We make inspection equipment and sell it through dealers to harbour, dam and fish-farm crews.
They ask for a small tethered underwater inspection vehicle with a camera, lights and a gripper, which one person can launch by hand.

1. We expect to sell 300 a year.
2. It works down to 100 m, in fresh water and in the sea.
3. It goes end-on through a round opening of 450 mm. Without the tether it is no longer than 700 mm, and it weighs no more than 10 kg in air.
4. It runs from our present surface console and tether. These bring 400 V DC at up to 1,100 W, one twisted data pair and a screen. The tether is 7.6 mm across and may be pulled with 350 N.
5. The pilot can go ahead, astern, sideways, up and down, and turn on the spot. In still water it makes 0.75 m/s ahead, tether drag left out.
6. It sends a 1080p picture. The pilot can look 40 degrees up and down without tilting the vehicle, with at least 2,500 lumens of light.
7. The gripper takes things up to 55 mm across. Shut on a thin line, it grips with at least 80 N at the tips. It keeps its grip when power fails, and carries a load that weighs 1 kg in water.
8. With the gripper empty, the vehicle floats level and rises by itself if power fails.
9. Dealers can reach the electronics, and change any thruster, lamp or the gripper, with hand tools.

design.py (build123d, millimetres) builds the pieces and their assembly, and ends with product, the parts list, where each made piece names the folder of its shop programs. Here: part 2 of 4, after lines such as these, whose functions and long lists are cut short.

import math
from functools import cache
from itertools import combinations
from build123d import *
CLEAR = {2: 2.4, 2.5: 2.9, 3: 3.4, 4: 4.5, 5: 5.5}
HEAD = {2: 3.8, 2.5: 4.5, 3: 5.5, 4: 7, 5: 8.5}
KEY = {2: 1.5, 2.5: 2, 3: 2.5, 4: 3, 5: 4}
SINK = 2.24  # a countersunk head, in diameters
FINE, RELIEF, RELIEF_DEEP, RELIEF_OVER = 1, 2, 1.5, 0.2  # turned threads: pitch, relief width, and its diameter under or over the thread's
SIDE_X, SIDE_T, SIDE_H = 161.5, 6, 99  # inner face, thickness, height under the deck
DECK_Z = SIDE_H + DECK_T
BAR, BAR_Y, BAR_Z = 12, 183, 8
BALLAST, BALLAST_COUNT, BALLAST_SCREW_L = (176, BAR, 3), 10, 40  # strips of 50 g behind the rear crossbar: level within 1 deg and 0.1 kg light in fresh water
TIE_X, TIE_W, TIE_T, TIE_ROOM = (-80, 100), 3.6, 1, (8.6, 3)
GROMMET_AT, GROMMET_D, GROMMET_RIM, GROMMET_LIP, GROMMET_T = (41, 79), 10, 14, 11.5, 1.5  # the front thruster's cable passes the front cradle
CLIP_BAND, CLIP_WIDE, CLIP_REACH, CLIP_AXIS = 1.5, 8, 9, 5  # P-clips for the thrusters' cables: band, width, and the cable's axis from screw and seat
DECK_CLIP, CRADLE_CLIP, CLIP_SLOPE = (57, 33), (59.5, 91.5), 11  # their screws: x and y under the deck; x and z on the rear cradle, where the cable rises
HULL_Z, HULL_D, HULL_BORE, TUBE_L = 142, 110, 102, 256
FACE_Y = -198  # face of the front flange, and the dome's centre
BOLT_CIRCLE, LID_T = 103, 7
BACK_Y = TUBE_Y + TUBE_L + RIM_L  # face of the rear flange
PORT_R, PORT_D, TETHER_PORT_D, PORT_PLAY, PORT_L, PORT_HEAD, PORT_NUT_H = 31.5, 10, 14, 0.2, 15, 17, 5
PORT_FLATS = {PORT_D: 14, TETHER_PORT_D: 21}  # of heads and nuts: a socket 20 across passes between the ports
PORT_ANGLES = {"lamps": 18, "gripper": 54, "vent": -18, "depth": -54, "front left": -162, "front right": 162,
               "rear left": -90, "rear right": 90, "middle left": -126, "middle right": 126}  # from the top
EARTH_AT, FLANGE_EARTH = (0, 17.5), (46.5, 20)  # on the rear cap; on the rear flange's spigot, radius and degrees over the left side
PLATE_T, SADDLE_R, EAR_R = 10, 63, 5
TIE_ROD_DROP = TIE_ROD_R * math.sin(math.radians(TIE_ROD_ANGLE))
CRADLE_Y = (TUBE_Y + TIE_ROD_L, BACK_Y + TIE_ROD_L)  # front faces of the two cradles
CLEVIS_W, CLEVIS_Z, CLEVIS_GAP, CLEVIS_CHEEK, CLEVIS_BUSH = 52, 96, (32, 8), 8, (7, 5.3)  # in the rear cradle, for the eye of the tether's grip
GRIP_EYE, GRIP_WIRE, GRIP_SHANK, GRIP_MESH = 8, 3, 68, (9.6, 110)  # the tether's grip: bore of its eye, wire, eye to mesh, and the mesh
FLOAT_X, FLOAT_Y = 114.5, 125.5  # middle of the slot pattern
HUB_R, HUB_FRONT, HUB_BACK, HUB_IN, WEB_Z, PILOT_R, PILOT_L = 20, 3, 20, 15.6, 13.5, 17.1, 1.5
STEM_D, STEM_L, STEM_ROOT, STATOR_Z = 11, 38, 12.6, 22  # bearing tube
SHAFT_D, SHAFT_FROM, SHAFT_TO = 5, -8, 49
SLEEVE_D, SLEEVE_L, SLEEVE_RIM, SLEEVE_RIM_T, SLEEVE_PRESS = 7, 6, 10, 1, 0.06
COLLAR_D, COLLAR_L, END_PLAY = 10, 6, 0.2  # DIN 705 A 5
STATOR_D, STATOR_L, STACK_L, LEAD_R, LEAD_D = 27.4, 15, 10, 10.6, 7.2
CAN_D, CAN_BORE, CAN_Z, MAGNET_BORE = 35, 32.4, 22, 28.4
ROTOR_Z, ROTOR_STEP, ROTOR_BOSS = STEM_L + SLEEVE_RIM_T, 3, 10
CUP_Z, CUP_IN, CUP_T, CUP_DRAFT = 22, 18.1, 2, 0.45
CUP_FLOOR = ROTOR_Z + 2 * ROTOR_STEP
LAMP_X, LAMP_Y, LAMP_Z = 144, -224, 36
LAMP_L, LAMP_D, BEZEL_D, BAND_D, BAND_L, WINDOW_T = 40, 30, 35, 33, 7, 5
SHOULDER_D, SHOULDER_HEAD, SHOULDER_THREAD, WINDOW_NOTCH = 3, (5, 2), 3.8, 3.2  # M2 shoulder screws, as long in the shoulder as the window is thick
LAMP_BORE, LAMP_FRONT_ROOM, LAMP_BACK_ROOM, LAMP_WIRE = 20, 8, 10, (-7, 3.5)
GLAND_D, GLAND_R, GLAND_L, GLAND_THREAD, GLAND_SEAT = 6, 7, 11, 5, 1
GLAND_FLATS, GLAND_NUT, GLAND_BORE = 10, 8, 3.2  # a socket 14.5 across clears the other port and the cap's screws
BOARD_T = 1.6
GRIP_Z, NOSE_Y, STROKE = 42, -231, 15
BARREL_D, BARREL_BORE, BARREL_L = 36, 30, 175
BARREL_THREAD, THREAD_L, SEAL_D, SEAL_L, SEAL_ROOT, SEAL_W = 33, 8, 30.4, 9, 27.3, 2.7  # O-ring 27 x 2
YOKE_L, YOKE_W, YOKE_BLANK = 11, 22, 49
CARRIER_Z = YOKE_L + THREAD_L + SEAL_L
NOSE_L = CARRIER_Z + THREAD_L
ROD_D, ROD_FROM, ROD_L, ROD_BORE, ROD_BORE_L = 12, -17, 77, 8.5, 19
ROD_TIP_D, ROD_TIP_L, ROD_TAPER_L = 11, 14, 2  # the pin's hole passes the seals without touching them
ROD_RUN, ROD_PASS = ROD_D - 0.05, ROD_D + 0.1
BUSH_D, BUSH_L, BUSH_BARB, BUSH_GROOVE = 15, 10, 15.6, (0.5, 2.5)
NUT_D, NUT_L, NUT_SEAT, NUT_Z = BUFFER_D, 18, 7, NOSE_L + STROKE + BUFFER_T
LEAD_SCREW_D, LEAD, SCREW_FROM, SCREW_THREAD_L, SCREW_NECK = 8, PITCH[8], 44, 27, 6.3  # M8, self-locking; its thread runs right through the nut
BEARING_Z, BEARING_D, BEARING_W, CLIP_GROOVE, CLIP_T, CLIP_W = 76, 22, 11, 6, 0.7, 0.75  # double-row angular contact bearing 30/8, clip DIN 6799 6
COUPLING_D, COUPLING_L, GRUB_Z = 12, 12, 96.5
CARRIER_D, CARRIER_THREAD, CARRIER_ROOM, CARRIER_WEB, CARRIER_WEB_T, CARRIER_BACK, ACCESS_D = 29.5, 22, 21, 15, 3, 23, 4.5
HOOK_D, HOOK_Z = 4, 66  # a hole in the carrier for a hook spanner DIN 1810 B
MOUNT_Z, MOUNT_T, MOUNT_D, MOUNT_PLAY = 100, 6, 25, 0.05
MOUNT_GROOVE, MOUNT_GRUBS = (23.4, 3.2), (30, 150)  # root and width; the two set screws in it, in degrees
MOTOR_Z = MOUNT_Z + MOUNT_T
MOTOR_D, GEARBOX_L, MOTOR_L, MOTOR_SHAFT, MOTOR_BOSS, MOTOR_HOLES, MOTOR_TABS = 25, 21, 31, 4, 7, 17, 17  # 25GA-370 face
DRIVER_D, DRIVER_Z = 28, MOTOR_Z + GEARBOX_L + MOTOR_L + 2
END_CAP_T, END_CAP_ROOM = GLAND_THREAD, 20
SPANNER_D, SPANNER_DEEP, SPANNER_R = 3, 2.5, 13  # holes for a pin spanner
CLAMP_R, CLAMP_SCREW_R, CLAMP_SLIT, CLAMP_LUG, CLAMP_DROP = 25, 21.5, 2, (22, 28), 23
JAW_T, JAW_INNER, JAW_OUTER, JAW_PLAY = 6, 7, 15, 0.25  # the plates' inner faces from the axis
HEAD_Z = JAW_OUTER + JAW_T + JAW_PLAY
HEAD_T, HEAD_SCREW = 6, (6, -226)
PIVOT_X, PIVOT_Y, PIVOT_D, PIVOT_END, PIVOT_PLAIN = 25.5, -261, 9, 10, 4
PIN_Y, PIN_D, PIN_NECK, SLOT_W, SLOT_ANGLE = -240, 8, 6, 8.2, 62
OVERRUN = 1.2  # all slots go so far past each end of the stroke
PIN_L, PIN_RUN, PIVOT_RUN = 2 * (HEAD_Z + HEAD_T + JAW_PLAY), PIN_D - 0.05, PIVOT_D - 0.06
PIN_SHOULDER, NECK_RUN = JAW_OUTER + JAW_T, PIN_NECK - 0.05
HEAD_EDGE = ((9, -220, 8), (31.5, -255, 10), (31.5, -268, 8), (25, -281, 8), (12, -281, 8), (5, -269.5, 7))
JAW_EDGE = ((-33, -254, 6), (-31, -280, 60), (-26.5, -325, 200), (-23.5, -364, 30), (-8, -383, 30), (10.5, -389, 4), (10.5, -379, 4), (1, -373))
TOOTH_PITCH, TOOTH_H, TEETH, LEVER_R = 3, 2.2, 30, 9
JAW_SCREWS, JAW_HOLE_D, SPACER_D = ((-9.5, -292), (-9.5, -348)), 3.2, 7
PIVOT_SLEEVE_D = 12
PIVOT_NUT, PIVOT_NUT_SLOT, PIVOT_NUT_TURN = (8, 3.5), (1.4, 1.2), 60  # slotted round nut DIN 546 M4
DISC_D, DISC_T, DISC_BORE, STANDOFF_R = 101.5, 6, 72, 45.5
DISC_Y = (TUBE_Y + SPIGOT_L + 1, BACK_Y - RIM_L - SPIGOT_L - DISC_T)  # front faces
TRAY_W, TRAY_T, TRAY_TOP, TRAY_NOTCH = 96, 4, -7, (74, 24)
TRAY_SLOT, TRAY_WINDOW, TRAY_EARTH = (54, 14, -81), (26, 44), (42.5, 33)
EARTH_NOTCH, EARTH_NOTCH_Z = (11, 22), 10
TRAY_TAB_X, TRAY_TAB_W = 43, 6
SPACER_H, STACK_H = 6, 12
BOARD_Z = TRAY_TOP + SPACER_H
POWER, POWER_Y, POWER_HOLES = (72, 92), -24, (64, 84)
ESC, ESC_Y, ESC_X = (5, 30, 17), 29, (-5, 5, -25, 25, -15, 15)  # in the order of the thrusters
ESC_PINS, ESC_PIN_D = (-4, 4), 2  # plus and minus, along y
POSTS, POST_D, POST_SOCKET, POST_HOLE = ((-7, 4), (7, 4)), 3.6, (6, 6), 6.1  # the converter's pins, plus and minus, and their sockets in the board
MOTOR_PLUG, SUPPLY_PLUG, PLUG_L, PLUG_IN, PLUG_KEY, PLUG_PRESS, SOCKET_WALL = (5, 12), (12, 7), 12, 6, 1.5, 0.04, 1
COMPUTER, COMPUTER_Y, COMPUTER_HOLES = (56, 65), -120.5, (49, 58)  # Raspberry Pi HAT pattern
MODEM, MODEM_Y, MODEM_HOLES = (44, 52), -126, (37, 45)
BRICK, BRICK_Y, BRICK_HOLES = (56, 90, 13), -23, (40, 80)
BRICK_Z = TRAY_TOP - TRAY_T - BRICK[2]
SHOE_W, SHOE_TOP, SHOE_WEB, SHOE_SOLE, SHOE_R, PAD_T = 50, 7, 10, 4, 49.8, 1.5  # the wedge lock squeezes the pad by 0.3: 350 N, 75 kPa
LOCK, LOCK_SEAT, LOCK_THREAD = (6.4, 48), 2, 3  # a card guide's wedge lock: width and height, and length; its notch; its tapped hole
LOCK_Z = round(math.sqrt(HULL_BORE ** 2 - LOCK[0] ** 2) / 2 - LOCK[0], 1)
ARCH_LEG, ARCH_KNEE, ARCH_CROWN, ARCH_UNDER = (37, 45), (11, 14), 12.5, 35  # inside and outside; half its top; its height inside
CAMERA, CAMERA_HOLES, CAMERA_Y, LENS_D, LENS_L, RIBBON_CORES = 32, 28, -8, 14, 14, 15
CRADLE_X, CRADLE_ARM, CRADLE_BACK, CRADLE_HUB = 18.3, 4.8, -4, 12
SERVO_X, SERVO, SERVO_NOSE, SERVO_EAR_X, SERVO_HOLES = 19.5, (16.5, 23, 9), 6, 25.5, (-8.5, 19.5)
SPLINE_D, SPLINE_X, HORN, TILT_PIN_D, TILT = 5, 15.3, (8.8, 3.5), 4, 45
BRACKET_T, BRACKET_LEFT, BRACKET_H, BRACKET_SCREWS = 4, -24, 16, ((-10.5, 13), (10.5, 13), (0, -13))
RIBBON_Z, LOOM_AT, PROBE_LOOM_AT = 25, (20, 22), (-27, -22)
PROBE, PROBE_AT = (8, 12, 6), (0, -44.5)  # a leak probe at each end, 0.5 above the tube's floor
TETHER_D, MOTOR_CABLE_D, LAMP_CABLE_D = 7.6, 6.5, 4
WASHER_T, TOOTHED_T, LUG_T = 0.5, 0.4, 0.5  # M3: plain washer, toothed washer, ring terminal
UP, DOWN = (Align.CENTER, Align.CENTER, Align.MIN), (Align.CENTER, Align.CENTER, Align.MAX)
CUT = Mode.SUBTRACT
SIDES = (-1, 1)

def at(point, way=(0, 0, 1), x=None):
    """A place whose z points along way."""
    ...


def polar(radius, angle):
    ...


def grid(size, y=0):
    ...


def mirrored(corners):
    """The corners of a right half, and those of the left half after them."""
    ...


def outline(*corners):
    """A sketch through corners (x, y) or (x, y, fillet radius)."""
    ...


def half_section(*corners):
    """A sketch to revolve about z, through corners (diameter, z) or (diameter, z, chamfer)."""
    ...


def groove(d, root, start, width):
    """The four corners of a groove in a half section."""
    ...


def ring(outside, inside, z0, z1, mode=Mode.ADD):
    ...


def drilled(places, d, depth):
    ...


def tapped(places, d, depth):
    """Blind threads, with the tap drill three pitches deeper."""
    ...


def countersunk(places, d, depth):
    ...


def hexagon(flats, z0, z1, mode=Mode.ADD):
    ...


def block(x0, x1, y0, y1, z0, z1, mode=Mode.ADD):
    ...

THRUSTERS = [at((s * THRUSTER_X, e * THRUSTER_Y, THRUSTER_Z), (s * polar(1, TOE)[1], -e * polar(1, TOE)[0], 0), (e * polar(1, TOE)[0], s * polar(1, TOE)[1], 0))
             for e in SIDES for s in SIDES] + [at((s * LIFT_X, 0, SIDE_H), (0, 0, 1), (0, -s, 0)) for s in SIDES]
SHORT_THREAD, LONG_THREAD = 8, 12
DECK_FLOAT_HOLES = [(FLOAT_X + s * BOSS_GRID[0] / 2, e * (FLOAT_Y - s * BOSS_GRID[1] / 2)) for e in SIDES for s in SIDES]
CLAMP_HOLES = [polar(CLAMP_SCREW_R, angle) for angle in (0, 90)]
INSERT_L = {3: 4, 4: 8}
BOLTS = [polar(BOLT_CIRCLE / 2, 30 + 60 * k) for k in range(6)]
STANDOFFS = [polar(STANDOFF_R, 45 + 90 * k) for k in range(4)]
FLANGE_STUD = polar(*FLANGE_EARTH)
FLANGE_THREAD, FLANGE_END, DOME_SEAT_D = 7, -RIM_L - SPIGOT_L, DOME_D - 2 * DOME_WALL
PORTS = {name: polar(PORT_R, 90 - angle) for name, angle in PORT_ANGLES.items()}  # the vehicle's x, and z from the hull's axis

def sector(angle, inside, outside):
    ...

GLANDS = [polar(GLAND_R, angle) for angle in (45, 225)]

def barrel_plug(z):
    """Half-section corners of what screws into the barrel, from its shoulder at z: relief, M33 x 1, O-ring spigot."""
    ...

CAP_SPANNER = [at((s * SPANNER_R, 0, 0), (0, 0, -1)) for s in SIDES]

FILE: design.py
@cache
def make_actuator_cap():
    end = END_CAP_T + THREAD_L + SEAL_L
    with BuildPart() as part:
        revolve(half_section((GLAND_D, 0), (BARREL_D, 0, 0.6), (BARREL_D, END_CAP_T), *barrel_plug(END_CAP_T), (END_CAP_ROOM, end, 0.4),
                             (END_CAP_ROOM, END_CAP_T), (GLAND_D, END_CAP_T)), Axis.Z)
        drilled(CAP_SPANNER, SPANNER_D, SPANNER_DEEP)
    return part.part


CIRCLIP_Z, CIRCLIP_D, CIRCLIP_W = BEARING_Z + BEARING_W, 23, 1.1  # DIN 472 22 x 1
CARRIER_ACCESS, CARRIER_HOOK = ([at((0, CARRIER_D / 2, z), (0, 1, 0))] for z in (GRUB_Z, HOOK_Z))
CARRIER_TAPS = [at((*polar(CARRIER_D / 2, angle), MOUNT_Z + MOUNT_T / 2), (*polar(1, angle), 0)) for angle in MOUNT_GRUBS]


@cache
def make_screw_carrier():
    """Holds the thrust bearing and the motor, and takes the rod's force back to the nose. Its web stops the nut"""
    with BuildPart() as part:
        revolve(half_section((CARRIER_THREAD, CARRIER_Z), (CARRIER_D, CARRIER_Z, 0.4), (CARRIER_D, MOTOR_Z, 0.3), (MOUNT_D, MOTOR_Z, 0.3), (MOUNT_D, MOUNT_Z),
                             (CARRIER_BACK, MOUNT_Z), (CARRIER_BACK, CIRCLIP_Z + 5), (BEARING_D, CIRCLIP_Z + 3),
                             *reversed(groove(BEARING_D, CIRCLIP_D, CIRCLIP_Z, CIRCLIP_W)), (BEARING_D, BEARING_Z), (CARRIER_WEB, BEARING_Z), (CARRIER_WEB, BEARING_Z - CARRIER_WEB_T),
                             (CARRIER_ROOM, BEARING_Z - CARRIER_WEB_T), (CARRIER_ROOM, NOSE_L + RELIEF), (CARRIER_THREAD + RELIEF_OVER, NOSE_L + RELIEF), (CARRIER_THREAD + RELIEF_OVER, NOSE_L),
                             (CARRIER_THREAD, NOSE_L)), Axis.Z)
        drilled(CARRIER_ACCESS, ACCESS_D, CARRIER_D / 4)
        drilled(CARRIER_HOOK, HOOK_D, CARRIER_D / 4)
        drilled(CARRIER_TAPS, 3, CARRIER_D / 4)
    return part.part


MOTOR_SCREWS = [(s * MOTOR_HOLES / 2, 0) for s in SIDES]
MOUNT_SINKS = [at((x, y, MOUNT_Z), (0, 0, -1)) for x, y in MOTOR_SCREWS]


@cache
def make_motor_mount():
    """Slides into the carrier, and two set screws grip its groove; with these and the coupling's screw slack, the motor draws out by hand"""
    spigot, (root, width) = MOUNT_D - MOUNT_PLAY, MOUNT_GROOVE
    with BuildPart() as part:
        revolve(half_section((MOTOR_BOSS, MOUNT_Z), (spigot, MOUNT_Z, 0.3), *groove(spigot, root, MOUNT_Z + (MOUNT_T - width) / 2, width), (spigot, MOTOR_Z), (MOTOR_BOSS, MOTOR_Z)), Axis.Z)
        countersunk(MOUNT_SINKS, 3, MOUNT_T)
    return part.part


@cache
def make_rod_bush():
    """Its barb snaps into the nose, and the rod then keeps it there"""
    body, catch = BUSH_D - 0.03, BUSH_GROOVE[1] - 0.05
    with BuildPart() as part:
        revolve(half_section((ROD_D, 0), (BUSH_D - 0.4, 0), (BUSH_BARB, 1.5), (BUSH_BARB, catch), (body, catch), (body, BUSH_L), (ROD_D, BUSH_L)), Axis.Z)
    return part.part


ROD_END, ROD_SEALS_FROM = ROD_FROM + ROD_L, ROD_FROM + ROD_TIP_L + ROD_TAPER_L
ROD_PIN_HOLE = [at((0, ROD_D / 2, PIN_Y - NOSE_Y), (0, 1, 0))]


@cache
def make_push_rod():
    with BuildPart() as part:
        revolve(half_section((0, ROD_FROM), (ROD_TIP_D, ROD_FROM, 0.5), (ROD_TIP_D, ROD_FROM + ROD_TIP_L), (ROD_RUN, ROD_SEALS_FROM), (ROD_RUN, NUT_Z - 1),
                             (ROD_D - RELIEF_DEEP, NUT_Z - 1), (ROD_D - RELIEF_DEEP, NUT_Z + 1), (ROD_D, NUT_Z + 1),
                             (ROD_D, ROD_END, 0.6), (ROD_BORE, ROD_END), (ROD_BORE, ROD_END - ROD_BORE_L), (0, ROD_END - ROD_BORE_L)), Axis.Z)
        drilled(ROD_PIN_HOLE, PIN_D, ROD_D)
    return part.part


NUT_SPANNER = [at((0, NUT_D / 2, NUT_Z + (NUT_SEAT + NUT_L) / 2), (0, 1, 0))]


@cache
def make_drive_nut():
    """M12 x 1 for the rod, and the lead screw's thread behind it"""
    with BuildPart() as part:
        revolve(half_section((ROD_D, NUT_Z), (NUT_D, NUT_Z, 0.4), (NUT_D, NUT_Z + NUT_L, 0.4), (LEAD_SCREW_D, NUT_Z + NUT_L), (LEAD_SCREW_D, NUT_Z + NUT_SEAT),
                             (ROD_D + RELIEF_OVER, NUT_Z + NUT_SEAT), (ROD_D + RELIEF_OVER, NUT_Z + NUT_SEAT - RELIEF), (ROD_D, NUT_Z + NUT_SEAT - RELIEF)), Axis.Z)
        drilled(NUT_SPANNER, SPANNER_D, SPANNER_DEEP)
    return part.part


SCREW_END = CIRCLIP_Z + COUPLING_L
GRUB_HOLE = [at((0, COUPLING_D / 2, GRUB_Z), (0, 1, 0))]
COUPLING_BORE_L = 8


@cache
def make_lead_screw():
    """Its hub bears on the bearing while the jaws grip, and takes the motor's shaft"""
    thread_end, seat = SCREW_FROM + SCREW_THREAD_L, LEAD_SCREW_D + 0.005
    with BuildPart() as part:
        revolve(half_section((0, SCREW_FROM), (LEAD_SCREW_D, SCREW_FROM, 0.8), *groove(LEAD_SCREW_D, SCREW_NECK, thread_end, 2 * LEAD),
                             *groove(LEAD_SCREW_D, CLIP_GROOVE, BEARING_Z - CLIP_W, CLIP_W)[:3], (seat, BEARING_Z), (seat, CIRCLIP_Z), (COUPLING_D, CIRCLIP_Z, 0.3),
                             (COUPLING_D, SCREW_END, 0.3), (MOTOR_SHAFT, SCREW_END), (MOTOR_SHAFT, SCREW_END - COUPLING_BORE_L), (0, SCREW_END - COUPLING_BORE_L)), Axis.Z)
        drilled(GRUB_HOLE, 3, COUPLING_D / 2)
    return part.part


CLAMP_TAP = [at((CLAMP_LUG[0] / 2, -CLAMP_DROP, PLATE_T / 2), (1, 0, 0))]


@cache
def make_gripper_clamp():
    """A slit ring: one half is screwed to the front cradle, the other is drawn up to it."""
    with BuildPart() as part:
        with BuildSketch():
            Circle(CLAMP_R)
            add(outline(*mirrored([(CLAMP_LUG[0] / 2, -CLAMP_LUG[1], 2), (CLAMP_LUG[0] / 2, 0)])))
            Circle(BARREL_D / 2, mode=CUT)
            Rectangle(CLAMP_SLIT, CLAMP_LUG[1], align=(Align.CENTER, Align.MAX), mode=CUT)
            with Locations((CLAMP_LUG[0] / 2, HEAD[4] / 2 + 0.5 - CLAMP_DROP)):
                Rectangle(CLAMP_R, CLAMP_R, align=(Align.MIN, Align.MAX), mode=CUT)
        extrude(amount=PLATE_T)
        drilled([(x, y, PLATE_T) for x, y in CLAMP_HOLES], CLEAR[3], PLATE_T)
        drilled(CLAMP_TAP, 4, CLAMP_LUG[0])
        drilled(CLAMP_TAP, CLEAR[4], CLAMP_LUG[0] / 2)
    return part.part


HEAD_HOLES = {CLEAR[3]: [(s * HEAD_SCREW[0], HEAD_SCREW[1] - PIVOT_Y) for s in SIDES], 4.1: [(s * PIVOT_X, 0) for s in SIDES]}


@cache
def make_head_plate():
    """The origin is midway between the pivots. The slot keeps the rod from turning; the pin never reaches its ends."""
    with BuildPart() as part:
        with BuildSketch():
            add(outline(*mirrored([(x, y - PIVOT_Y, r) for x, y, r in HEAD_EDGE])))
            with Locations((0, PIN_Y - PIVOT_Y - STROKE / 2)):
                SlotCenterToCenter(STROKE + 2 * OVERRUN, PIN_NECK + 0.1, rotation=90, mode=CUT)
        extrude(amount=HEAD_T)
        for d, places in HEAD_HOLES.items():
            drilled([(x, y, HEAD_T) for x, y in places], d, HEAD_T)
    return part.part


# The jaws' swing at full stroke: the slot keeps its distance from the pivot as it turns.
PIN_SHUT, PIN_OPEN = (PIVOT_X, PIN_Y - PIVOT_Y), (PIVOT_X, PIN_Y - PIVOT_Y - STROKE)
SLOT_OFFSET = PIN_SHUT[0] * polar(1, SLOT_ANGLE)[1] - PIN_SHUT[1] * polar(1, SLOT_ANGLE)[0]
JAW_SWING = SLOT_ANGLE - math.degrees(math.atan2(PIN_OPEN[1], PIN_OPEN[0]) + math.asin(SLOT_OFFSET / math.hypot(*PIN_OPEN)))
SLOT_L = math.sqrt(math.hypot(*PIN_SHUT) ** 2 - SLOT_OFFSET ** 2) - math.sqrt(math.hypot(*PIN_OPEN) ** 2 - SLOT_OFFSET ** 2)
JAW_HOLES = [(x + PIVOT_X, y - PIVOT_Y) for x, y in JAW_SCREWS]


@cache
def make_jaw_plate():
    """A plate of the left jaw, about its pivot; turned over it serves the right jaw."""
    hook_x, hook_y = JAW_EDGE[-1]
    teeth = [(hook_x - TOOTH_H * (k % 2), hook_y + k * TOOTH_PITCH / 2) for k in range(1, 2 * TEETH + 1)]
    lever = [(hook_x + 1, PIVOT_Y - 8, 10), (LEVER_R + 1, PIN_Y + LEVER_R - 0.5, LEVER_R - 1), (-LEVER_R, PIN_Y + LEVER_R - 0.5, LEVER_R)]
    with BuildPart() as part:
        with BuildSketch():
            add(outline(*[(c[0] + PIVOT_X, c[1] - PIVOT_Y, *c[2:]) for c in (*JAW_EDGE, *teeth, *lever)]))
            with Locations(Pos(*PIN_SHUT) * Rot(0, 0, SLOT_ANGLE) * Pos(-SLOT_L / 2, 0)):
                SlotCenterToCenter(SLOT_L + 2 * OVERRUN, SLOT_W, mode=CUT)
        extrude(amount=JAW_T)
        drilled([(0, 0, JAW_T)], PIVOT_D, JAW_T)
        drilled([(x, y, JAW_T) for x, y in JAW_HOLES], JAW_HOLE_D, JAW_T)
    return part.part


SPACER_THREAD = 7


@cache
def make_long_spacer():
    with BuildPart() as part:
        revolve(half_section((0, -JAW_OUTER), (SPACER_D, -JAW_OUTER, 0.3), (SPACER_D, JAW_OUTER, 0.3), (0, JAW_OUTER)), Axis.Z)
        tapped([at((0, 0, s * JAW_OUTER), (0, 0, s)) for s in SIDES], 3, SPACER_THREAD)
    return part.part


@cache
def make_short_spacer():
    with BuildPart() as part:
        revolve(half_section((3, -JAW_INNER), (SPACER_D, -JAW_INNER, 0.3), (SPACER_D, JAW_INNER, 0.3), (3, JAW_INNER)), Axis.Z)
    return part.part


@cache
def make_pivot_pin():
    """Its shoulders space the head plates; M4 at both ends."""
    end = [(PIVOT_RUN, HEAD_Z, 0.2), (4, HEAD_Z), (4, HEAD_Z + PIVOT_END, 0.5), (0, HEAD_Z + PIVOT_END)]
    with BuildPart() as part:
        revolve(half_section(*[(c[0], -c[1], *c[2:]) for c in reversed(end)], *end), Axis.Z)
    return part.part


PIVOT_SLEEVE_L = JAW_OUTER - JAW_INNER


@cache
def make_pivot_sleeve():
    """Keeps the right jaw midway between the head plates"""
    with BuildPart() as part:
        revolve(half_section((PIVOT_D, 0), (PIVOT_SLEEVE_D, 0, 0.3), (PIVOT_SLEEVE_D, PIVOT_SLEEVE_L), (PIVOT_D, PIVOT_SLEEVE_L)), Axis.Z)
    return part.part


PIN_ENDS = [at((0, 0, e * PIN_L / 2), (0, 0, e)) for e in SIDES]


@cache
def make_cross_pin():
    """Its body drives the jaws. Its necks run in the head plates' slots, under a screw and washer each."""
    end = [(PIN_RUN, PIN_SHOULDER, 0.2), (NECK_RUN, PIN_SHOULDER), (NECK_RUN, PIN_L / 2, 0.3), (0, PIN_L / 2)]
    with BuildPart() as part:
        revolve(half_section(*[(c[0], -c[1], *c[2:]) for c in reversed(end)], *end), Axis.Z)
        tapped(PIN_ENDS, 3, SPACER_THREAD)
    return part.part


# ---------------------------------------------------------------- electronics tray

DISC_SLOTS = [(s * TRAY_TAB_X, TRAY_TOP - TRAY_T / 2) for s in SIDES]
LOOM_HOLES, LOOM_HOLE_D = [*[(s * LOOM_AT[0], LOOM_AT[1]) for s in SIDES], PROBE_LOOM_AT], 7


def disc_outline():
    with BuildSketch() as sketch:
        Circle(DISC_D / 2)
        with Locations(*DISC_SLOTS):
            Rectangle(TRAY_TAB_W + 0.3, TRAY_T + 0.3, mode=CUT)
    return sketch.sketch


@cache
def make_front_disc():
    """z points forward. A long key reaches the wedge lock through the notch at the top."""
    with BuildPart() as part:
        with BuildSketch():
            add(disc_outline())
            with Locations((0, RIBBON_Z)):
                SlotOverall(RIBBON_CORES + 8, DISC_T, mode=CUT)
            with Locations(*LOOM_HOLES):
                Circle(LOOM_HOLE_D / 2, mode=CUT)
            with Locations((0, DISC_D / 2)):
                SlotCenterToCenter(LOCK[0], LOCK[0], rotation=90, mode=CUT)
        extrude(amount=DISC_T)
        countersunk([(x, y, DISC_T) for x, y in STANDOFFS], 3, DISC_T)
        drilled([(x, y, DISC_T) for x, y in (*BRACKET_SCREWS, PROBE_AT)], 3, DISC_T)
    return part.part


@cache
def make_rear_disc():
    """The notch in its rim leaves room for the flange's earth lug and its lead."""
    with BuildPart() as part:
        with BuildSketch():
            add(disc_outline())
            with Locations((-DISC_D / 2, EARTH_NOTCH_Z)):
                RectangleRounded(2 * EARTH_NOTCH[0], EARTH_NOTCH[1], 3, mode=CUT)
        extrude(amount=DISC_T)
        drilled([(0, 0, DISC_T)], DISC_BORE, DISC_T)
        drilled([(x, y, DISC_T) for x, y in STANDOFFS], CLEAR[3], DISC_T)
        drilled([(*PROBE_AT, DISC_T)], 3, DISC_T)
    return part.part


TRAY_FRONT, TRAY_BACK = DISC_Y[0] + DISC_T, DISC_Y[1]
TRAY_TAPS = grid(POWER_HOLES, POWER_Y) + grid(COMPUTER_HOLES, COMPUTER_Y) + grid(MODEM_HOLES, MODEM_Y)
BRICK_SCREWS = grid(BRICK_HOLES, BRICK_Y)
TRAY_STUDS = [(s * TRAY_EARTH[0], TRAY_EARTH[1], TRAY_T) for s in SIDES]
ARCH_SCREWS = [(s * sum(ARCH_LEG) / 2, BRICK_Y) for s in SIDES]


@cache
def make_tray():
    """Bare and earthed. Its four tabs stand in the discs; the motor cables come up through the notch at the back."""
    with BuildPart() as part:
        with BuildSketch():
            add(outline(*mirrored([(TRAY_W / 2, TRAY_FRONT), (TRAY_W / 2, TRAY_BACK), (TRAY_NOTCH[0] / 2, TRAY_BACK), (TRAY_NOTCH[0] / 2, TRAY_NOTCH[1], 4)])))
            with Locations(*[(x, (TRAY_FRONT + TRAY_BACK) / 2) for x, _ in DISC_SLOTS]):
                Rectangle(TRAY_TAB_W, TRAY_BACK - TRAY_FRONT + 2 * DISC_T - 1)
            with Locations((0, TRAY_SLOT[2])):
                RectangleRounded(*TRAY_SLOT[:2], 4, mode=CUT)
            with Locations((0, BRICK_Y), (0, COMPUTER_Y)):
                RectangleRounded(*TRAY_WINDOW, 4, mode=CUT)
        extrude(amount=TRAY_T)
        drilled([(x, y, TRAY_T) for x, y in TRAY_TAPS], 2.5, TRAY_T)
        drilled(TRAY_STUDS, 3, TRAY_T)
        drilled([(x, y, TRAY_T) for x, y in BRICK_SCREWS + ARCH_SCREWS], CLEAR[3], TRAY_T)
    return part.part


ARCH_TAPS = [at((x, TRAY_TOP, PLATE_T / 2), (0, -1, 0)) for x, _ in ARCH_SCREWS]
LOCK_HOLE = [at((0, ARCH_UNDER, PLATE_T / 2), (0, -1, 0))]


@cache
def make_arch():
    """Stands on the tray over the converter. The wedge lock on its crown bears on the tube, and so presses the heat shoe down."""
    top, seat = LOCK_Z + LOCK_SEAT, LOCK[0] / 2 + 0.2
    with BuildPart() as part:
        extrude(outline(*mirrored([(seat, LOCK_Z), (seat, top), (ARCH_CROWN, top, 3), (ARCH_LEG[1], ARCH_KNEE[1], 8), (ARCH_LEG[1], TRAY_TOP),
                                   (ARCH_LEG[0], TRAY_TOP), (ARCH_LEG[0], ARCH_KNEE[0], 8), (ARCH_CROWN, ARCH_UNDER, 8)])), PLATE_T)
        tapped(ARCH_TAPS, 3, SHORT_THREAD)
        drilled(LOCK_HOLE, CLEAR[2.5], LOCK_Z - ARCH_UNDER)
    return part.part


STANDOFF_L, STANDOFF_D, STANDOFF_STUD, STANDOFF_PLAIN = TRAY_BACK - TRAY_FRONT, 6, DISC_T + 6, 2


@cache
def make_tray_standoff():
    """Its M3 stud passes through the rear disc into the flange."""
    with BuildPart() as part:
        revolve(half_section((0, 0), (STANDOFF_D, 0, 0.3), (STANDOFF_D, STANDOFF_L, 0.3), (3, STANDOFF_L), (3, STANDOFF_L + STANDOFF_STUD, 0.4), (0, STANDOFF_L + STANDOFF_STUD)), Axis.Z)
        tapped([at((0, 0, 0), (0, 0, -1))], 3, SHORT_THREAD)
    return part.part


SHOE_TAPS = [at((x, BRICK_Z, z), (0, 1, 0)) for x, z in grid(BRICK_HOLES)]


def shoe_outline():
    with BuildSketch() as sketch:
        Circle(SHOE_R)
        Circle(SHOE_R - SHOE_SOLE, mode=CUT)
        Rectangle(SHOE_WEB, 2 * SHOE_R - SHOE_SOLE)
        with Locations((0, BRICK_Z)):
            Rectangle(SHOE_W, SHOE_TOP, align=(Align.CENTER, Align.MAX))
            Rectangle(SHOE_W, SHOE_R, align=(Align.CENTER, Align.MAX), mode=Mode.INTERSECT)
        fillet([v for v in sketch.vertices() if abs(abs(v.X) - SHOE_WEB / 2) < 0.1], 3)
    return sketch.sketch


@cache
def make_heat_shoe():
    """An extrusion that leads the converter's heat down to the tube."""
    with BuildPart() as part:
        extrude(shoe_outline(), BRICK[1] / 2, both=True)
        drilled(SHOE_TAPS, 3, SHOE_TOP)
    return part.part


@cache
def make_power_board():
    with BuildPart() as part:
        with BuildSketch():
            RectangleRounded(*POWER, 2)
            with Locations(*grid(POWER_HOLES)):
                Circle(1.35, mode=CUT)
            with Locations(*[(x, ESC_Y + y) for x in ESC_X for y in ESC_PINS]):
                Circle(ESC_PIN_D / 2, mode=CUT)
            with Locations(*POSTS):
                Circle(POST_HOLE / 2, mode=CUT)
        extrude(amount=BOARD_T)
    return part.part


LAMP_BOARD_D = LAMP_BORE - 0.4


@cache
def make_lamp_board():
    """The LED's wires come through the notch."""
    with BuildPart() as part:
        with BuildSketch():
            Circle(LAMP_BOARD_D / 2)
            with Locations((-LAMP_BOARD_D / 2, 0)):
                SlotCenterToCenter(LAMP_BOARD_D + 2 * LAMP_WIRE[0], LAMP_WIRE[1], mode=CUT)
        extrude(amount=BOARD_T)
    return part.part


MOTOR_TAB_D, MOTOR_TAB_HOLE = 1.6, 1.8


@cache
def make_gripper_board():
    """Soldered on the motor's two tabs."""
    with BuildPart() as part:
        Cylinder(DRIVER_D / 2, BOARD_T, align=UP)
        drilled([(0, s * MOTOR_TABS / 2, BOARD_T) for s in SIDES], MOTOR_TAB_HOLE, BOARD_T)
    return part.part


# ---------------------------------------------------------------- camera mount, about the tilt axis

BRACKET_Y = DISC_Y[0] - FACE_Y
CAMERA_SCREWS = [at((x, CAMERA_Y, z), (0, -1, 0)) for x, z in grid((CAMERA_HOLES, CAMERA_HOLES))]
SERVO_EAR_T, TILT_PIN_L = 1.5, 10

@cache
def make_servo_bracket():
    with BuildPart() as part:
        with BuildSketch(Plane.XZ.offset(-BRACKET_Y)):
            add(outline((BRACKET_LEFT, -17, 4), (SERVO_EAR_X, -17, 4), (SERVO_EAR_X, 17, 4), (BRACKET_LEFT, 17, 4)))
        extrude(amount=BRACKET_T)
        for x0, x1, nose in ((BRACKET_LEFT, -CRADLE_X - 0.4, -BRACKET_H / 2), (SERVO_X, SERVO_EAR_X, SERVO_HOLES[0] - 3.5)):
            with BuildSketch(Plane.YZ.offset(x0)):
                add(outline((nose, -BRACKET_H / 2, 5), (BRACKET_Y, -BRACKET_H / 2), (BRACKET_Y, BRACKET_H / 2), (nose, BRACKET_H / 2, 5)))
            extrude(amount=x1 - x0)
        block(SERVO_X, SERVO_EAR_X, -SERVO_NOSE - 0.2, SERVO[1] - SERVO_NOSE + 0.2, -SERVO[2] / 2 - 0.2, SERVO[2] / 2 + 0.2, CUT)
        drilled([at((SERVO_EAR_X, y, 0), (1, 0, 0)) for y in SERVO_HOLES], 1.8, SERVO_EAR_X - SERVO_X)
        drilled([at((BRACKET_LEFT, 0, 0), (-1, 0, 0))], TILT_PIN_D + 0.2, -BRACKET_LEFT)
        drilled([at((x, BRACKET_Y, z), (0, 1, 0)) for x, z in BRACKET_SCREWS], CLEAR[3], BRACKET_T)
    return part.part


@cache
def make_camera_cradle():
    """The right arm is keyed on the servo's horn, the left turns on a pin."""
    with BuildPart() as part:
        with BuildSketch(Plane.XZ.offset(-CRADLE_BACK)):
            RectangleRounded(2 * CRADLE_X, CAMERA + 2, 3)
        extrude(amount=2.5)
        with Locations(*CAMERA_SCREWS):
            Cylinder(2.5, 6, align=DOWN)
        for x in (-CRADLE_X, CRADLE_X - CRADLE_ARM):
            with BuildSketch(Plane.YZ.offset(x)):
                add(outline((CRADLE_BACK, -CRADLE_HUB / 2), (CRADLE_HUB / 2, -CRADLE_HUB / 2, 5), (CRADLE_HUB / 2, CRADLE_HUB / 2, 5), (CRADLE_BACK, CRADLE_HUB / 2)))
            extrude(amount=CRADLE_ARM)
        drilled(CAMERA_SCREWS, 1.8, 6)
        drilled([at((CRADLE_X, 0, 0), (1, 0, 0))], SPLINE_D + 0.3, CRADLE_X - SPLINE_X)
        with BuildSketch(Plane.YZ.offset(SPLINE_X)):
            SlotOverall(HORN[0] + 0.3, HORN[1] + 0.3, rotation=90)
        extrude(amount=CRADLE_ARM, mode=CUT)
        drilled([at((CRADLE_X, 0, 0), (1, 0, 0))], CLEAR[2], CRADLE_ARM)
        drilled([at((-CRADLE_X, 0, 0), (-1, 0, 0))], TILT_PIN_D + 0.3, CRADLE_ARM)
    return part.part


# ---------------------------------------------------------------- bought parts

@cache
def make_cap_screw(d, length):
    with BuildPart() as part:
        revolve(half_section((0, -length), (d, -length, 0.12 * d), (d, 0), (HEAD[d], 0), (HEAD[d], d, 0.09 * d), (0, d)), Axis.Z)
        hexagon(KEY[d], 0.45 * d, d, CUT)
    return part.part


@cache
def make_shoulder_screw():
    d, height = SHOULDER_HEAD
    tip = -WINDOW_T - SHOULDER_THREAD
    with BuildPart() as part:
        revolve(half_section((0, tip), (2, tip, 0.25), (2, -WINDOW_T), (SHOULDER_D, -WINDOW_T), (SHOULDER_D, 0), (d, 0), (d, height, 0.3), (0, height)), Axis.Z)
        hexagon(KEY[2.5], 0.4 * height, height, CUT)
    return part.part


@cache
def make_sunk_screw(d, length):
    with BuildPart() as part:
        revolve(half_section((0, -length), (d, -length, 0.1 * d), (d, (1 - SINK) * d / 2), (SINK * d, 0), (0, 0)), Axis.Z)
        hexagon(KEY[d] - 0.5, -0.44 * d, 0, CUT)
    return part.part


@cache
def make_tapping_screw(d, length):
    with BuildPart() as part:
        revolve(half_section((0, -length), (0.2 * d, -length), (d, 0.8 * d - length), (d, 0), (1.9 * d, 0), (1.9 * d, 0.48 * d), (1.25 * d, 0.83 * d), (0, 0.83 * d)), Axis.Z)
        with PolarLocations(0, 2, angular_range=180), Locations((0, 0, 0.83 * d)):
            Box(d, 0.25 * d, 0.45 * d, align=DOWN, mode=CUT)
    return part.part


@cache
def make_set_screw(d, length):
    with BuildPart() as part:
        revolve(half_section((0, -length), (d, -length, 0.12 * d), (d, 0), (0, 0)), Axis.Z)
        hexagon(d / 2, -0.4 * d, 0, CUT)
    return part.part


@cache
def make_nut(d, flats, height):
    with BuildPart() as part:
        revolve(half_section((d, 0), (flats, 0), (1.2 * flats, 0.08 * flats), (1.2 * flats, height - 0.08 * flats), (flats, height), (d, height)), Axis.Z)
        hexagon(flats, 0, height, Mode.INTERSECT)
    return part.part


@cache
def make_slotted_nut():
    with BuildPart() as part:
        revolve(half_section((4, 0), (PIVOT_NUT[0], 0), (*PIVOT_NUT, 0.4), (4, PIVOT_NUT[1])), Axis.Z)
        with Locations((0, 0, PIVOT_NUT[1])):
            Box(PIVOT_NUT[0], *PIVOT_NUT_SLOT, align=DOWN, mode=CUT)
    return part.part


@cache
def make_ring(outside, inside, height):
    """Washers, bushes and bearing rings."""
    with BuildPart() as part:
        ring(outside, inside, 0, height)
    return part.part


@cache
def make_insert(d):
    with BuildPart() as part:
        ring(d + 1, d, -INSERT_L[d], 0)
    return part.part


@cache
def make_o_ring(bore, cord):
    with BuildPart() as part:
        Torus((bore + cord) / 2, cord / 2)
    return part.part


@cache
def make_clip(outside, inside, thickness, gap):
    with BuildPart() as part:
        ring(outside, inside, 0, thickness)
        block(-gap / 2, gap / 2, 0, outside, 0, thickness, CUT)
    return part.part


@cache
def make_dowel(d, length):
    with BuildPart() as part:
        revolve(half_section((0, 0), (d, 0, 0.1 * d), (d, length, 0.1 * d), (0, length)), Axis.Z)
    return part.part


SPACER_STUD = 5


@cache
def make_board_spacer(height):
    """M2.5, male below and female above."""
    with BuildPart() as part:
        hexagon(4.5, 0, height)
        Cylinder(1.25, SPACER_STUD, align=DOWN)
        drilled([(0, 0, height)], 2.5, SPACER_H - 1)
    return part.part


def port_body(thread):
    """A bulkhead fitting: its stud, a round collar with an O-ring groove, and a hexagon."""
    with BuildPart() as part:
        Cylinder(thread / 2 + 3.5, 2, align=UP)
        hexagon(PORT_FLATS[thread], 2, 6)
        Cylinder(thread / 2, PORT_L, align=DOWN)
        ring(thread + 4.6, thread + 0.6, 0, 1.15, CUT)
    return part.part


@cache
def make_penetrator(thread, cable):
    with BuildPart() as part:
        add(port_body(thread))
        ring(thread + 3, cable, 6, PORT_HEAD - 5)
        hexagon(thread + 3, PORT_HEAD - 5, PORT_HEAD)
        drilled([(0, 0, PORT_HEAD)], cable + 0.2, PORT_HEAD + PORT_L)
    return part.part


@cache
def make_vent():
    with BuildPart() as part:
        add(port_body(PORT_D))
        revolve(half_section((0, 6), (13, 6), (13, 13, 1), (0, 13)), Axis.Z)
        drilled([at((0, 0, -PORT_L), (0, 0, -1))], 6, PORT_L)
    return part.part


@cache
def make_depth_sensor():
    with BuildPart() as part:
        add(port_body(PORT_D))
        drilled([(0, 0, 6)], 4, 2)
    return part.part


@cache
def make_gland(cable):
    """M6. It seals on the jacket, which ends in it; the cores go on through the stud. With no cable, a blanking plug."""
    with BuildPart() as part:
        hexagon(GLAND_FLATS, 0, 3.5)
        Cylinder(GLAND_D / 2, GLAND_THREAD, align=DOWN)
        if cable:
            revolve(half_section((0, 3.5), (GLAND_NUT, 3.5), (GLAND_NUT, GLAND_L, 1.2), (0, GLAND_L)), Axis.Z)
            hexagon(GLAND_NUT, 5, GLAND_L - 2)
            drilled([(0, 0, GLAND_L)], cable + 0.2, GLAND_L - GLAND_SEAT)
            drilled([(0, 0, GLAND_L)], GLAND_BORE, GLAND_L + GLAND_THREAD)
    return part.part


@cache
def make_stator():
    """Nine wound teeth in epoxy; the cable leaves straight out of the end of the post, which stands in the hub's web."""
    stack_z = STATOR_Z + (STATOR_L - STACK_L) / 2
    with BuildPart() as part:
        ring(STATOR_D - 3, STEM_D, STATOR_Z, STATOR_Z + STATOR_L)
        ring(STATOR_D, STEM_D, stack_z, stack_z + STACK_L)
        with Locations((0, 0, STATOR_Z + 1)), PolarLocations(STATOR_D / 2, 9, start_angle=30):
            Box(7, 1.6, STATOR_L, align=UP, mode=CUT)
        with Locations((0, LEAD_R, STATOR_Z)):
            Cylinder(LEAD_D / 2, STATOR_Z - WEB_Z, align=DOWN)
    return part.part


@cache
def make_magnet_ring():
    with BuildPart() as part:
        ring(CAN_D, CAN_BORE, CAN_Z + 0.5, ROTOR_Z + ROTOR_STEP)
        for k in range(12):
            extrude(Pos(0, 0, CAN_Z + 1.5) * Rot(0, 0, 30 * k) * sector(23, MAGNET_BORE / 2, CAN_BORE / 2 + 0.2), STACK_L + 2)
    return part.part


@cache
def make_sleeve():
    with BuildPart() as part:
        ring(SLEEVE_D + SLEEVE_PRESS, SHAFT_D, -SLEEVE_L, 0)
        ring(SLEEVE_RIM, SHAFT_D, 0, SLEEVE_RIM_T)
    return part.part


@cache
def make_collar():
    with BuildPart() as part:
        revolve(half_section((SHAFT_D, -COLLAR_L / 2), (COLLAR_D, -COLLAR_L / 2, 0.3), (COLLAR_D, COLLAR_L / 2, 0.3), (SHAFT_D, COLLAR_L / 2)), Axis.Z)
        drilled([at((COLLAR_D / 2, 0, 0), (1, 0, 0))], 3, COLLAR_D / 2)
    return part.part


@cache
def make_led_module():
    with BuildPart() as part:
        Cylinder(LAMP_BOARD_D / 2, BOARD_T, align=UP)
        block(-2.8, 2.8, -2.8, 2.8, BOARD_T, BOARD_T + 0.8)
        with Locations((0, 0, BOARD_T + 0.8)):
            Sphere(2.4, 0, 90, align=UP)
        drilled([(LAMP_WIRE[0], 0, BOARD_T)], LAMP_WIRE[1], BOARD_T)
    return part.part


MOTOR_THREAD, MOTOR_SHAFT_L, MOTOR_FLAT = 5, 12, 1.5


@cache
def make_gearmotor():
    back = GEARBOX_L + MOTOR_L
    with BuildPart() as part:
        revolve(half_section((MOTOR_SHAFT + 0.06, -2.5), (MOTOR_BOSS - 0.05, -2.5), (MOTOR_BOSS - 0.05, 0), (MOTOR_D, 0), (MOTOR_D, GEARBOX_L), (MOTOR_D - 0.6, GEARBOX_L),
                             (MOTOR_D - 0.6, back, 0.6), (0, back), (0, 6), (MOTOR_SHAFT + 0.06, 6)), Axis.Z)
        drilled([at((x, y, 0), (0, 0, -1)) for x, y in MOTOR_SCREWS], 3, MOTOR_THREAD)
        for s in SIDES:
            with Locations((0, s * MOTOR_TABS / 2, back)):
                Cylinder(1.6, DRIVER_Z - MOTOR_Z - back, align=UP)
                Cylinder(MOTOR_TAB_D / 2, 5, align=UP)
    return part.part


@cache
def make_gearmotor_shaft():
    with BuildPart() as part:
        revolve(half_section((0, -MOTOR_SHAFT_L), (MOTOR_SHAFT - 0.02, -MOTOR_SHAFT_L, 0.3), (MOTOR_SHAFT - 0.02, 5.9), (0, 5.9)), Axis.Z)
        block(-MOTOR_SHAFT, MOTOR_SHAFT, MOTOR_FLAT, MOTOR_SHAFT, -MOTOR_SHAFT_L, -4, CUT)
    return part.part


@cache
def make_servo():
    with BuildPart() as part:
        block(SERVO_X, SERVO_X + SERVO[0], -SERVO_NOSE, SERVO[1] - SERVO_NOSE, -SERVO[2] / 2, SERVO[2] / 2)
        block(SERVO_EAR_X, SERVO_EAR_X + SERVO_EAR_T, SERVO_HOLES[0] - 2.5, SERVO_HOLES[1] + 2.5, -SERVO[2] / 2, SERVO[2] / 2)
        drilled([at((SERVO_EAR_X + SERVO_EAR_T, y, 0), (1, 0, 0)) for y in SERVO_HOLES], 2.3, SERVO_EAR_T)
        drilled([at((SERVO_X, 0, 0), (-1, 0, 0))], SPLINE_D + 0.06, 5)
    return part.part


@cache
def make_servo_horn():
    with BuildPart() as part:
        with BuildSketch():
            SlotOverall(*HORN)
        extrude(amount=CRADLE_X - SPLINE_X)
        Cylinder(SPLINE_D / 2, SERVO_X + 4.9 - SPLINE_X, align=UP)
        Cylinder(1, SERVO_X, align=UP, mode=CUT)
    return part.part


@cache
def make_camera():
    """z is the line of sight; the ribbon's socket is above the lens."""
    with BuildPart() as part:
        with BuildSketch():
            RectangleRounded(CAMERA, CAMERA, 1.5)
        extrude(amount=BOARD_T)
        block(-8, 8, -8, 8, BOARD_T, BOARD_T + 3)
        revolve(half_section((0, BOARD_T), (LENS_D, BOARD_T), (LENS_D, LENS_L, 0.8), (9, LENS_L), (5, LENS_L - 1.5), (0, LENS_L - 1.2)), Axis.Z)
        block(-10.5, 10.5, 10, CAMERA / 2 - 1, BOARD_T, BOARD_T + 2.5)
        drilled([(x, y, BOARD_T) for x, y in grid((CAMERA_HOLES, CAMERA_HOLES))], 2.3, BOARD_T)
    return part.part


def module(size, holes, parts):
    """A bought board, with its chips and sockets as blocks (x, y, width, length, height)."""
    with BuildPart() as part:
        with BuildSketch():
            RectangleRounded(*size, 3)
            with Locations(*grid(holes)):
                Circle(1.35, mode=CUT)
        extrude(amount=BOARD_T)
        for x, y, w, l, h in parts:
            block(x - w / 2, x + w / 2, y - l / 2, y + l / 2, BOARD_T, BOARD_T + h)
    return part.part


SOCKET_H, SOCKET_X = 5, 15


@cache
def make_computer():
    end = COMPUTER[1] / 2 - 3
    return module(COMPUTER, COMPUTER_HOLES, [(0, 0, 24, 24, 6), (0, -end, 21, 6, SOCKET_H), (-25, 0, 5, 48, STACK_H), *[(s * SOCKET_X, end, 10, 6, SOCKET_H) for s in SIDES]])


@cache
def make_autopilot():
    end = COMPUTER[1] / 2 - 3
    return module(COMPUTER, COMPUTER_HOLES, [(0, 0, 14, 14, 2), (0, 15, 5, 5, 1.5), *[(s * SOCKET_X, e * end, 10, 6, SOCKET_H) for s in SIDES for e in SIDES]])


@cache
def make_modem():
    end = MODEM[1] / 2 - 3
    return module(MODEM, MODEM_HOLES, [(0, -8, 16, 16, 3), (0, 8, 14, 10, 8), (0, end, 30, 6, SOCKET_H)])


def plug_outline(size):
    """One cut corner keys it."""
    x, y = size[0] / 2, size[1] / 2
    return outline((-x, -y), (x, -y), (x, y - PLUG_KEY), (x - PLUG_KEY, y), (-x, y))


SOCKET_L = PLUG_IN + SOCKET_WALL


def socket(size):
    """It stands on z = 0."""
    with BuildPart() as part:
        Box(size[0] + 2 * SOCKET_WALL, size[1] + 2 * SOCKET_WALL, SOCKET_L, align=UP)
        extrude(Pos(0, 0, SOCKET_WALL) * plug_outline([v - PLUG_PRESS for v in size]), PLUG_IN, mode=CUT)
    return part.part


@cache
def make_plug(size):
    with BuildPart() as part:
        extrude(Pos(0, 0, SOCKET_WALL) * plug_outline(size), PLUG_L)
    return part.part


ESC_SOCKET = at((0, ESC[1] / 2, ESC[2] / 2), (0, 1, 0), (-1, 0, 0))
BRICK_SOCKET = at((0, BRICK[1] / 2, BRICK[2] / 2), (0, 1, 0), (-1, 0, 0))
BRICK_POSTS = [(x, POWER_Y + y - BRICK_Y, BRICK[2]) for x, y in POSTS]


@cache
def make_speed_controller():
    with BuildPart() as part:
        Box(*ESC, align=UP)
        chamfer(part.faces().sort_by(Axis.Z)[-1].edges().filter_by(Axis.Y), 0.8)
        add(ESC_SOCKET * socket(MOTOR_PLUG))
    return part.part


@cache
def make_converter():
    """400 V goes in by the socket at the back; 24 V comes out on two pins, on which the power board is plugged."""
    with BuildPart() as part:
        with BuildSketch():
            RectangleRounded(*BRICK[:2], 3)
        extrude(amount=BRICK[2])
        add(BRICK_SOCKET * socket(SUPPLY_PLUG))
        with Locations(*BRICK_POSTS):
            Cylinder(POST_D / 2, TRAY_T + SPACER_H + POST_SOCKET[1], align=UP)
        chamfer(part.edges().group_by(Axis.Z)[-1], 0.6)
        drilled([(x, y, BRICK[2]) for x, y in grid(BRICK_HOLES)], CLEAR[3], BRICK[2])
    return part.part


@cache
def make_power_socket():
    """Its collar lies on the board."""
    with BuildPart() as part:
        ring(POST_SOCKET[0], POST_D, -BOARD_T, POST_SOCKET[1] - BOARD_T)
        ring(POST_SOCKET[0] + 1.5, POST_D, 0, 1)
    return part.part


@cache
def make_wedge_lock():
    """Drawn tight: the screw at its front end has pushed the outer wedges up the middle one."""
    side, length = LOCK
    with BuildPart() as part:
        Box(side, length, side, align=UP)
        for s in SIDES:
            with Locations(Pos(0, s * length / 4, side / 2) * Rot(s * 45, 0, 0)), GridLocations(side, 0, 2, 1):
                Box(1, 0.3, 2 * side, mode=CUT)
        with Locations(at((0, -length / 2, side / 2), (0, -1, 0))):
            add(make_cap_screw(2.5, side))
        drilled([at((0, 0, 0), (0, 0, -1))], 2.5, LOCK_THREAD)
    return part.part


@cache
def make_gap_pad():
    with BuildPart() as part:
        ring(2 * (SHOE_R + PAD_T), 2 * SHOE_R, -BRICK[1] / 2, BRICK[1] / 2)
        block(-SHOE_W / 2, SHOE_W / 2, -HULL_D, 0, -BRICK[1], BRICK[1], Mode.INTERSECT)
    return part.part


@cache
def make_leak_probe():
    with BuildPart() as part:
        Box(*PROBE, align=UP)
        drilled([(0, 0, PROBE[2])], CLEAR[3], PROBE[2])
    return part.part


@cache
def make_earth_lug():
    """A ring terminal; its crimp barrel points to -y."""
    with BuildPart() as part:
        ring(7, 3.2, 0, LUG_T)
        block(-1.5, 1.5, -6, -2.5, 0, LUG_T)
        with Locations(at((0, -4, 1.4), (0, -1, 0))):
            Cylinder(1.4, 4, align=UP)
    return part.part


@cache
def make_tether_grip():
    """A thimble eye about z, its shank, and the wire mesh that tightens on the tether as it is pulled along +y."""
    eye = (GRIP_EYE + GRIP_WIRE) / 2
    with BuildPart() as part:
        with Locations((0, (GRIP_EYE - CLEVIS_BUSH[0]) / 2)):
            Torus(eye, GRIP_WIRE / 2)
        root = (0, GRIP_EYE + (GRIP_WIRE - CLEVIS_BUSH[0]) / 2, 0)
        for s in SIDES:
            leg = Vector(s * (GRIP_MESH[0] + GRIP_WIRE - 1) / 2, GRIP_SHANK + 3, 0) - Vector(root)
            with Locations(at(root, leg)):
                Cylinder(GRIP_WIRE / 2 - 0.3, leg.length, align=UP)
        with Locations(at((0, GRIP_SHANK, 0), (0, 1, 0))):
            Cylinder(GRIP_MESH[0] / 2, GRIP_MESH[1], align=UP)
            Cylinder(GRIP_MESH[0] / 2 + 1.5, 6, align=UP)
            Cylinder(TETHER_D / 2, GRIP_MESH[1], align=UP, mode=CUT)
    return part.part


@cache
def make_bundle_tie(head_angle, *rounds):
    """Drawn tight round a bar on the z axis and the cables beside it, each given as (x, y, diameter)."""
    with BuildPart() as part:
        for grow, mode in ((TIE_T, Mode.ADD), (0, CUT)):
            with BuildSketch():
                for x, y, d in rounds:
                    with Locations((x, y)):
                        Circle(d / 2 + grow)
                for (x0, y0, d0), (x1, y1, d1) in combinations(rounds, 2):
                    way, lean = math.degrees(math.atan2(y1 - y0, x1 - x0)), math.degrees(math.acos((d0 - d1) / 2 / math.hypot(x1 - x0, y1 - y0)))
                    add(outline(*[tuple(Vector(x, y) + Vector(polar(d / 2 + grow, way + s * lean)))[:2]
                                  for x, y, d, s in ((x0, y0, d0, -1), (x1, y1, d1, -1), (x1, y1, d1, 1), (x0, y0, d0, 1))]))
                if len(rounds) > 2:
                    add(outline(*[c[:2] for c in rounds]))
            extrude(amount=TIE_W / 2, both=True, mode=mode)
        with Locations(Rot(0, 0, head_angle) * Pos(rounds[0][2] / 2 + 0.2, 0)):
            Box(4.3, 5.5, 5.4, align=(Align.MIN, Align.CENTER, Align.CENTER))
    return part.part


@cache
def make_cable_tie(room):
    """Round the crossbar and the cables that lie in so much room at its -y face."""
    front, half = -BAR / 2 - room, BAR / 2
    with BuildPart() as part:
        for grow, mode in ((TIE_T, Mode.ADD), (0, CUT)):
            with BuildSketch(Plane.YZ):
                add(outline((half + grow, -half - grow), (half + grow, half + grow), (front - grow, half + grow, TIE_ROOM[1] + grow), (front - grow, -half - grow, TIE_ROOM[1] + grow)))
            extrude(amount=TIE_W / 2, both=True, mode=mode)
        block(-2.7, 2.7, -half, -half + 5.5, half + 0.2, half + 4.5)
    return part.part


CLIP_TAB = 2 * CLIP_BAND


@cache
def make_p_clip():
    """Its tab lies on z = 0, round the screw; the cable runs along y."""
    with BuildPart() as part:
        with BuildSketch(Plane.XZ):
            add(outline((-CLIP_WIDE / 2, 0), (CLIP_REACH - 1, 0), (CLIP_REACH - 1, CLIP_TAB), (-CLIP_WIDE / 2, CLIP_TAB)))
            with Locations((CLIP_REACH, CLIP_AXIS)):
                Circle(MOTOR_CABLE_D / 2 + CLIP_BAND)
                Circle(MOTOR_CABLE_D / 2, mode=CUT)
        extrude(amount=CLIP_WIDE / 2, both=True)
        drilled([(0, 0, CLIP_TAB)], CLEAR[3], CLIP_TAB)
    return part.part


@cache
def make_grommet():
    """Its rim lies on z = 0, and its lip snaps out behind the plate."""
    back = -PLATE_T - GROMMET_T
    with BuildPart() as part:
        revolve(half_section((MOTOR_CABLE_D, GROMMET_T, 0.5), (GROMMET_RIM, GROMMET_T, 0.5), (GROMMET_RIM, 0), (GROMMET_D, 0), (GROMMET_D, -PLATE_T), (GROMMET_LIP, -PLATE_T),
                             (GROMMET_D - 0.5, back), (MOTOR_CABLE_D, back, 0.5)), Axis.Z)
    return part.part


# ---------------------------------------------------------------- places

FORE, AFT, ABOVE, BELOW, LEFT, RIGHT = (0, -1, 0), (0, 1, 0), (0, 0, 1), (0, 0, -1), (-1, 0, 0), (1, 0, 0)
FLIP = Rot(180, 0, 0)


def forward(y, z, x=0):
    """Its z looks forward and its y up."""
    return at((x, y, z), FORE, RIGHT)


def backward(y, z, x=0):
    """Its z looks back and its y up."""
    return at((x, y, z), AFT, LEFT)


SIDE_FRAMES = [at((s * SIDE_X, 0, 0), (s, 0, 0), (0, s, 0)) for s in SIDES]
DECKS = [Pos(0, 0, SIDE_H) * Rot(0, 0, turn) for turn in (180, 0)]
CROSSBARS = [Pos(0, -BAR_Y, BAR_Z), at((0, BAR_Y, BAR_Z), AFT, RIGHT)]
CRADLES = [forward(y + PLATE_T, 0) for y in CRADLE_Y]
ANCHOR = Pos(0, CRADLE_Y[1] + PLATE_T / 2, CLEVIS_Z)
REST = forward(BAR / 2 - BAR_Y, BAR_Z + BAR / 2)
WEIGHTS = [CROSSBARS[1] * Pos(0, 0, BAR / 2 + k * BALLAST[2]) for k in range(BALLAST_COUNT)]
FLOATS = [Pos(s * FLOAT_X, e * FLOAT_Y, DECK_Z) * Rot(0, 0, 90 + 90 * e) for e in SIDES for s in SIDES]
FLOAT_SCREWS = [(s * x, y) for e in SIDES for s in SIDES for x, y in DECK_FLOAT_HOLES if y * e > 0]
FLANGES = [forward(FACE_Y, HULL_Z), backward(BACK_Y, HULL_Z)]
SADDLES = [flange * Pos(0, 0, -PLATE_T) for flange in FLANGES]
CAP = forward(BACK_Y + LID_T, HULL_Z)
FITTINGS = {name: CAP * Pos(x, y) * Rot(0, 0, -PORT_ANGLES[name]) * FLIP for name, (x, y) in PORTS.items()} | {"tether": CAP * FLIP}
THRUSTER_NAMES = ("front left", "front right", "rear left", "rear right", "middle left", "middle right")
HANDS = (1, -1, -1, 1, 1, -1)
BLADE_TURNS = (0, 50, 0, 0, 0, 0)
ROTORS = [thruster * Rot(0, 0, turn) for thruster, turn in zip(THRUSTERS, BLADE_TURNS)]
STATORS = THRUSTERS[:4] + [thruster * Rot(0, 0, 180) for thruster in THRUSTERS[4:]]  # the cable leaves toward +y of these
NOSES = [stator * Pos(0, 0, HUB_FRONT) * Rot(0, 180, 0) for stator in STATORS]
TAILS = [rotor * Pos(0, 0, CUP_FLOOR + CUP_T) for rotor in ROTORS]
LAMPS = [at((s * LAMP_X, LAMP_Y, LAMP_Z), AFT, (s, 0, 0)) for s in SIDES]
LAMP_CAPS = [lamp * Pos(0, 0, LAMP_L) * Rot(0, 0, turn) for lamp, turn in zip(LAMPS, (90, 0))]
LAMP_PORTS = [cap * Pos(x, y, WINDOW_T) for cap in LAMP_CAPS for x, y in GLANDS]
ACTUATOR = backward(NOSE_Y, GRIP_Z)
END_CAP = ACTUATOR * Pos(0, 0, YOKE_L + BARREL_L + END_CAP_T) * FLIP
GLAND_PORTS = [LAMP_PORTS[0], *LAMP_PORTS[2:], END_CAP * FLIP]  # the left lamp's lower port is plugged
CLAMP = forward(CRADLE_Y[0], GRIP_Z)
PIVOTS = [Pos(s * PIVOT_X, PIVOT_Y, GRIP_Z) for s in SIDES]
JAWS = [PIVOTS[0], PIVOTS[1] * Rot(0, 180, 0)]
JAW_FACES = (JAW_OUTER, JAW_INNER)
CROSS_PIN = Pos(0, PIN_Y, GRIP_Z)
HULL, TILT_AXIS = Pos(0, 0, HULL_Z), Pos(0, FACE_Y, HULL_Z)
DISCS = [forward(y + DISC_T, HULL_Z) for y in DISC_Y]
POWER_BOARD = HULL * Pos(0, POWER_Y, BOARD_Z)
AUTOPILOT_Z, MODEM_Z = BOARD_Z + BOARD_T + STACK_H, TRAY_TOP - TRAY_T - SPACER_H
CONVERTER, ARCH = HULL * Pos(0, BRICK_Y, BRICK_Z), forward(BRICK_Y + PLATE_T / 2, HULL_Z)
CONTROLLERS = [POWER_BOARD * Pos(x, ESC_Y, BOARD_T) for x in ESC_X]
PROBES = [backward(TRAY_FRONT, HULL_Z) * Pos(*PROBE_AT), forward(TRAY_BACK, HULL_Z) * Pos(*PROBE_AT)]
EARTHS = [CAP * Pos(*EARTH_AT, LID_T) * Rot(0, 0, 90), *[HULL * Pos(s * TRAY_EARTH[0], TRAY_EARTH[1], TRAY_TOP) * Rot(0, 0, turn) for s, turn in ((1, -90), (-1, 0))],
          forward(BACK_Y + FLANGE_END, HULL_Z + FLANGE_STUD[1], -FLANGE_STUD[0])]  # cap, tray from the cap, tray to the flange, flange
RING_SCREWS = [place * Pos(x, y, LID_T) for place in FLANGES for x, y in BOLTS]
RING_EARTH = RING_SCREWS.pop(4)  # the dome ring's lowest screw
CLIPS = [*[at((s * DECK_CLIP[0], -DECK_CLIP[1], SIDE_H), BELOW, (-s, 0, 0)) for s in SIDES],
         *[forward(CRADLE_Y[1], CRADLE_CLIP[1], s * CRADLE_CLIP[0]) * Rot(0, 0, -90 - s * CLIP_SLOPE) for s in SIDES]]  # in the order of the level thrusters
ROD_Z = HULL_Z - TIE_ROD_DROP
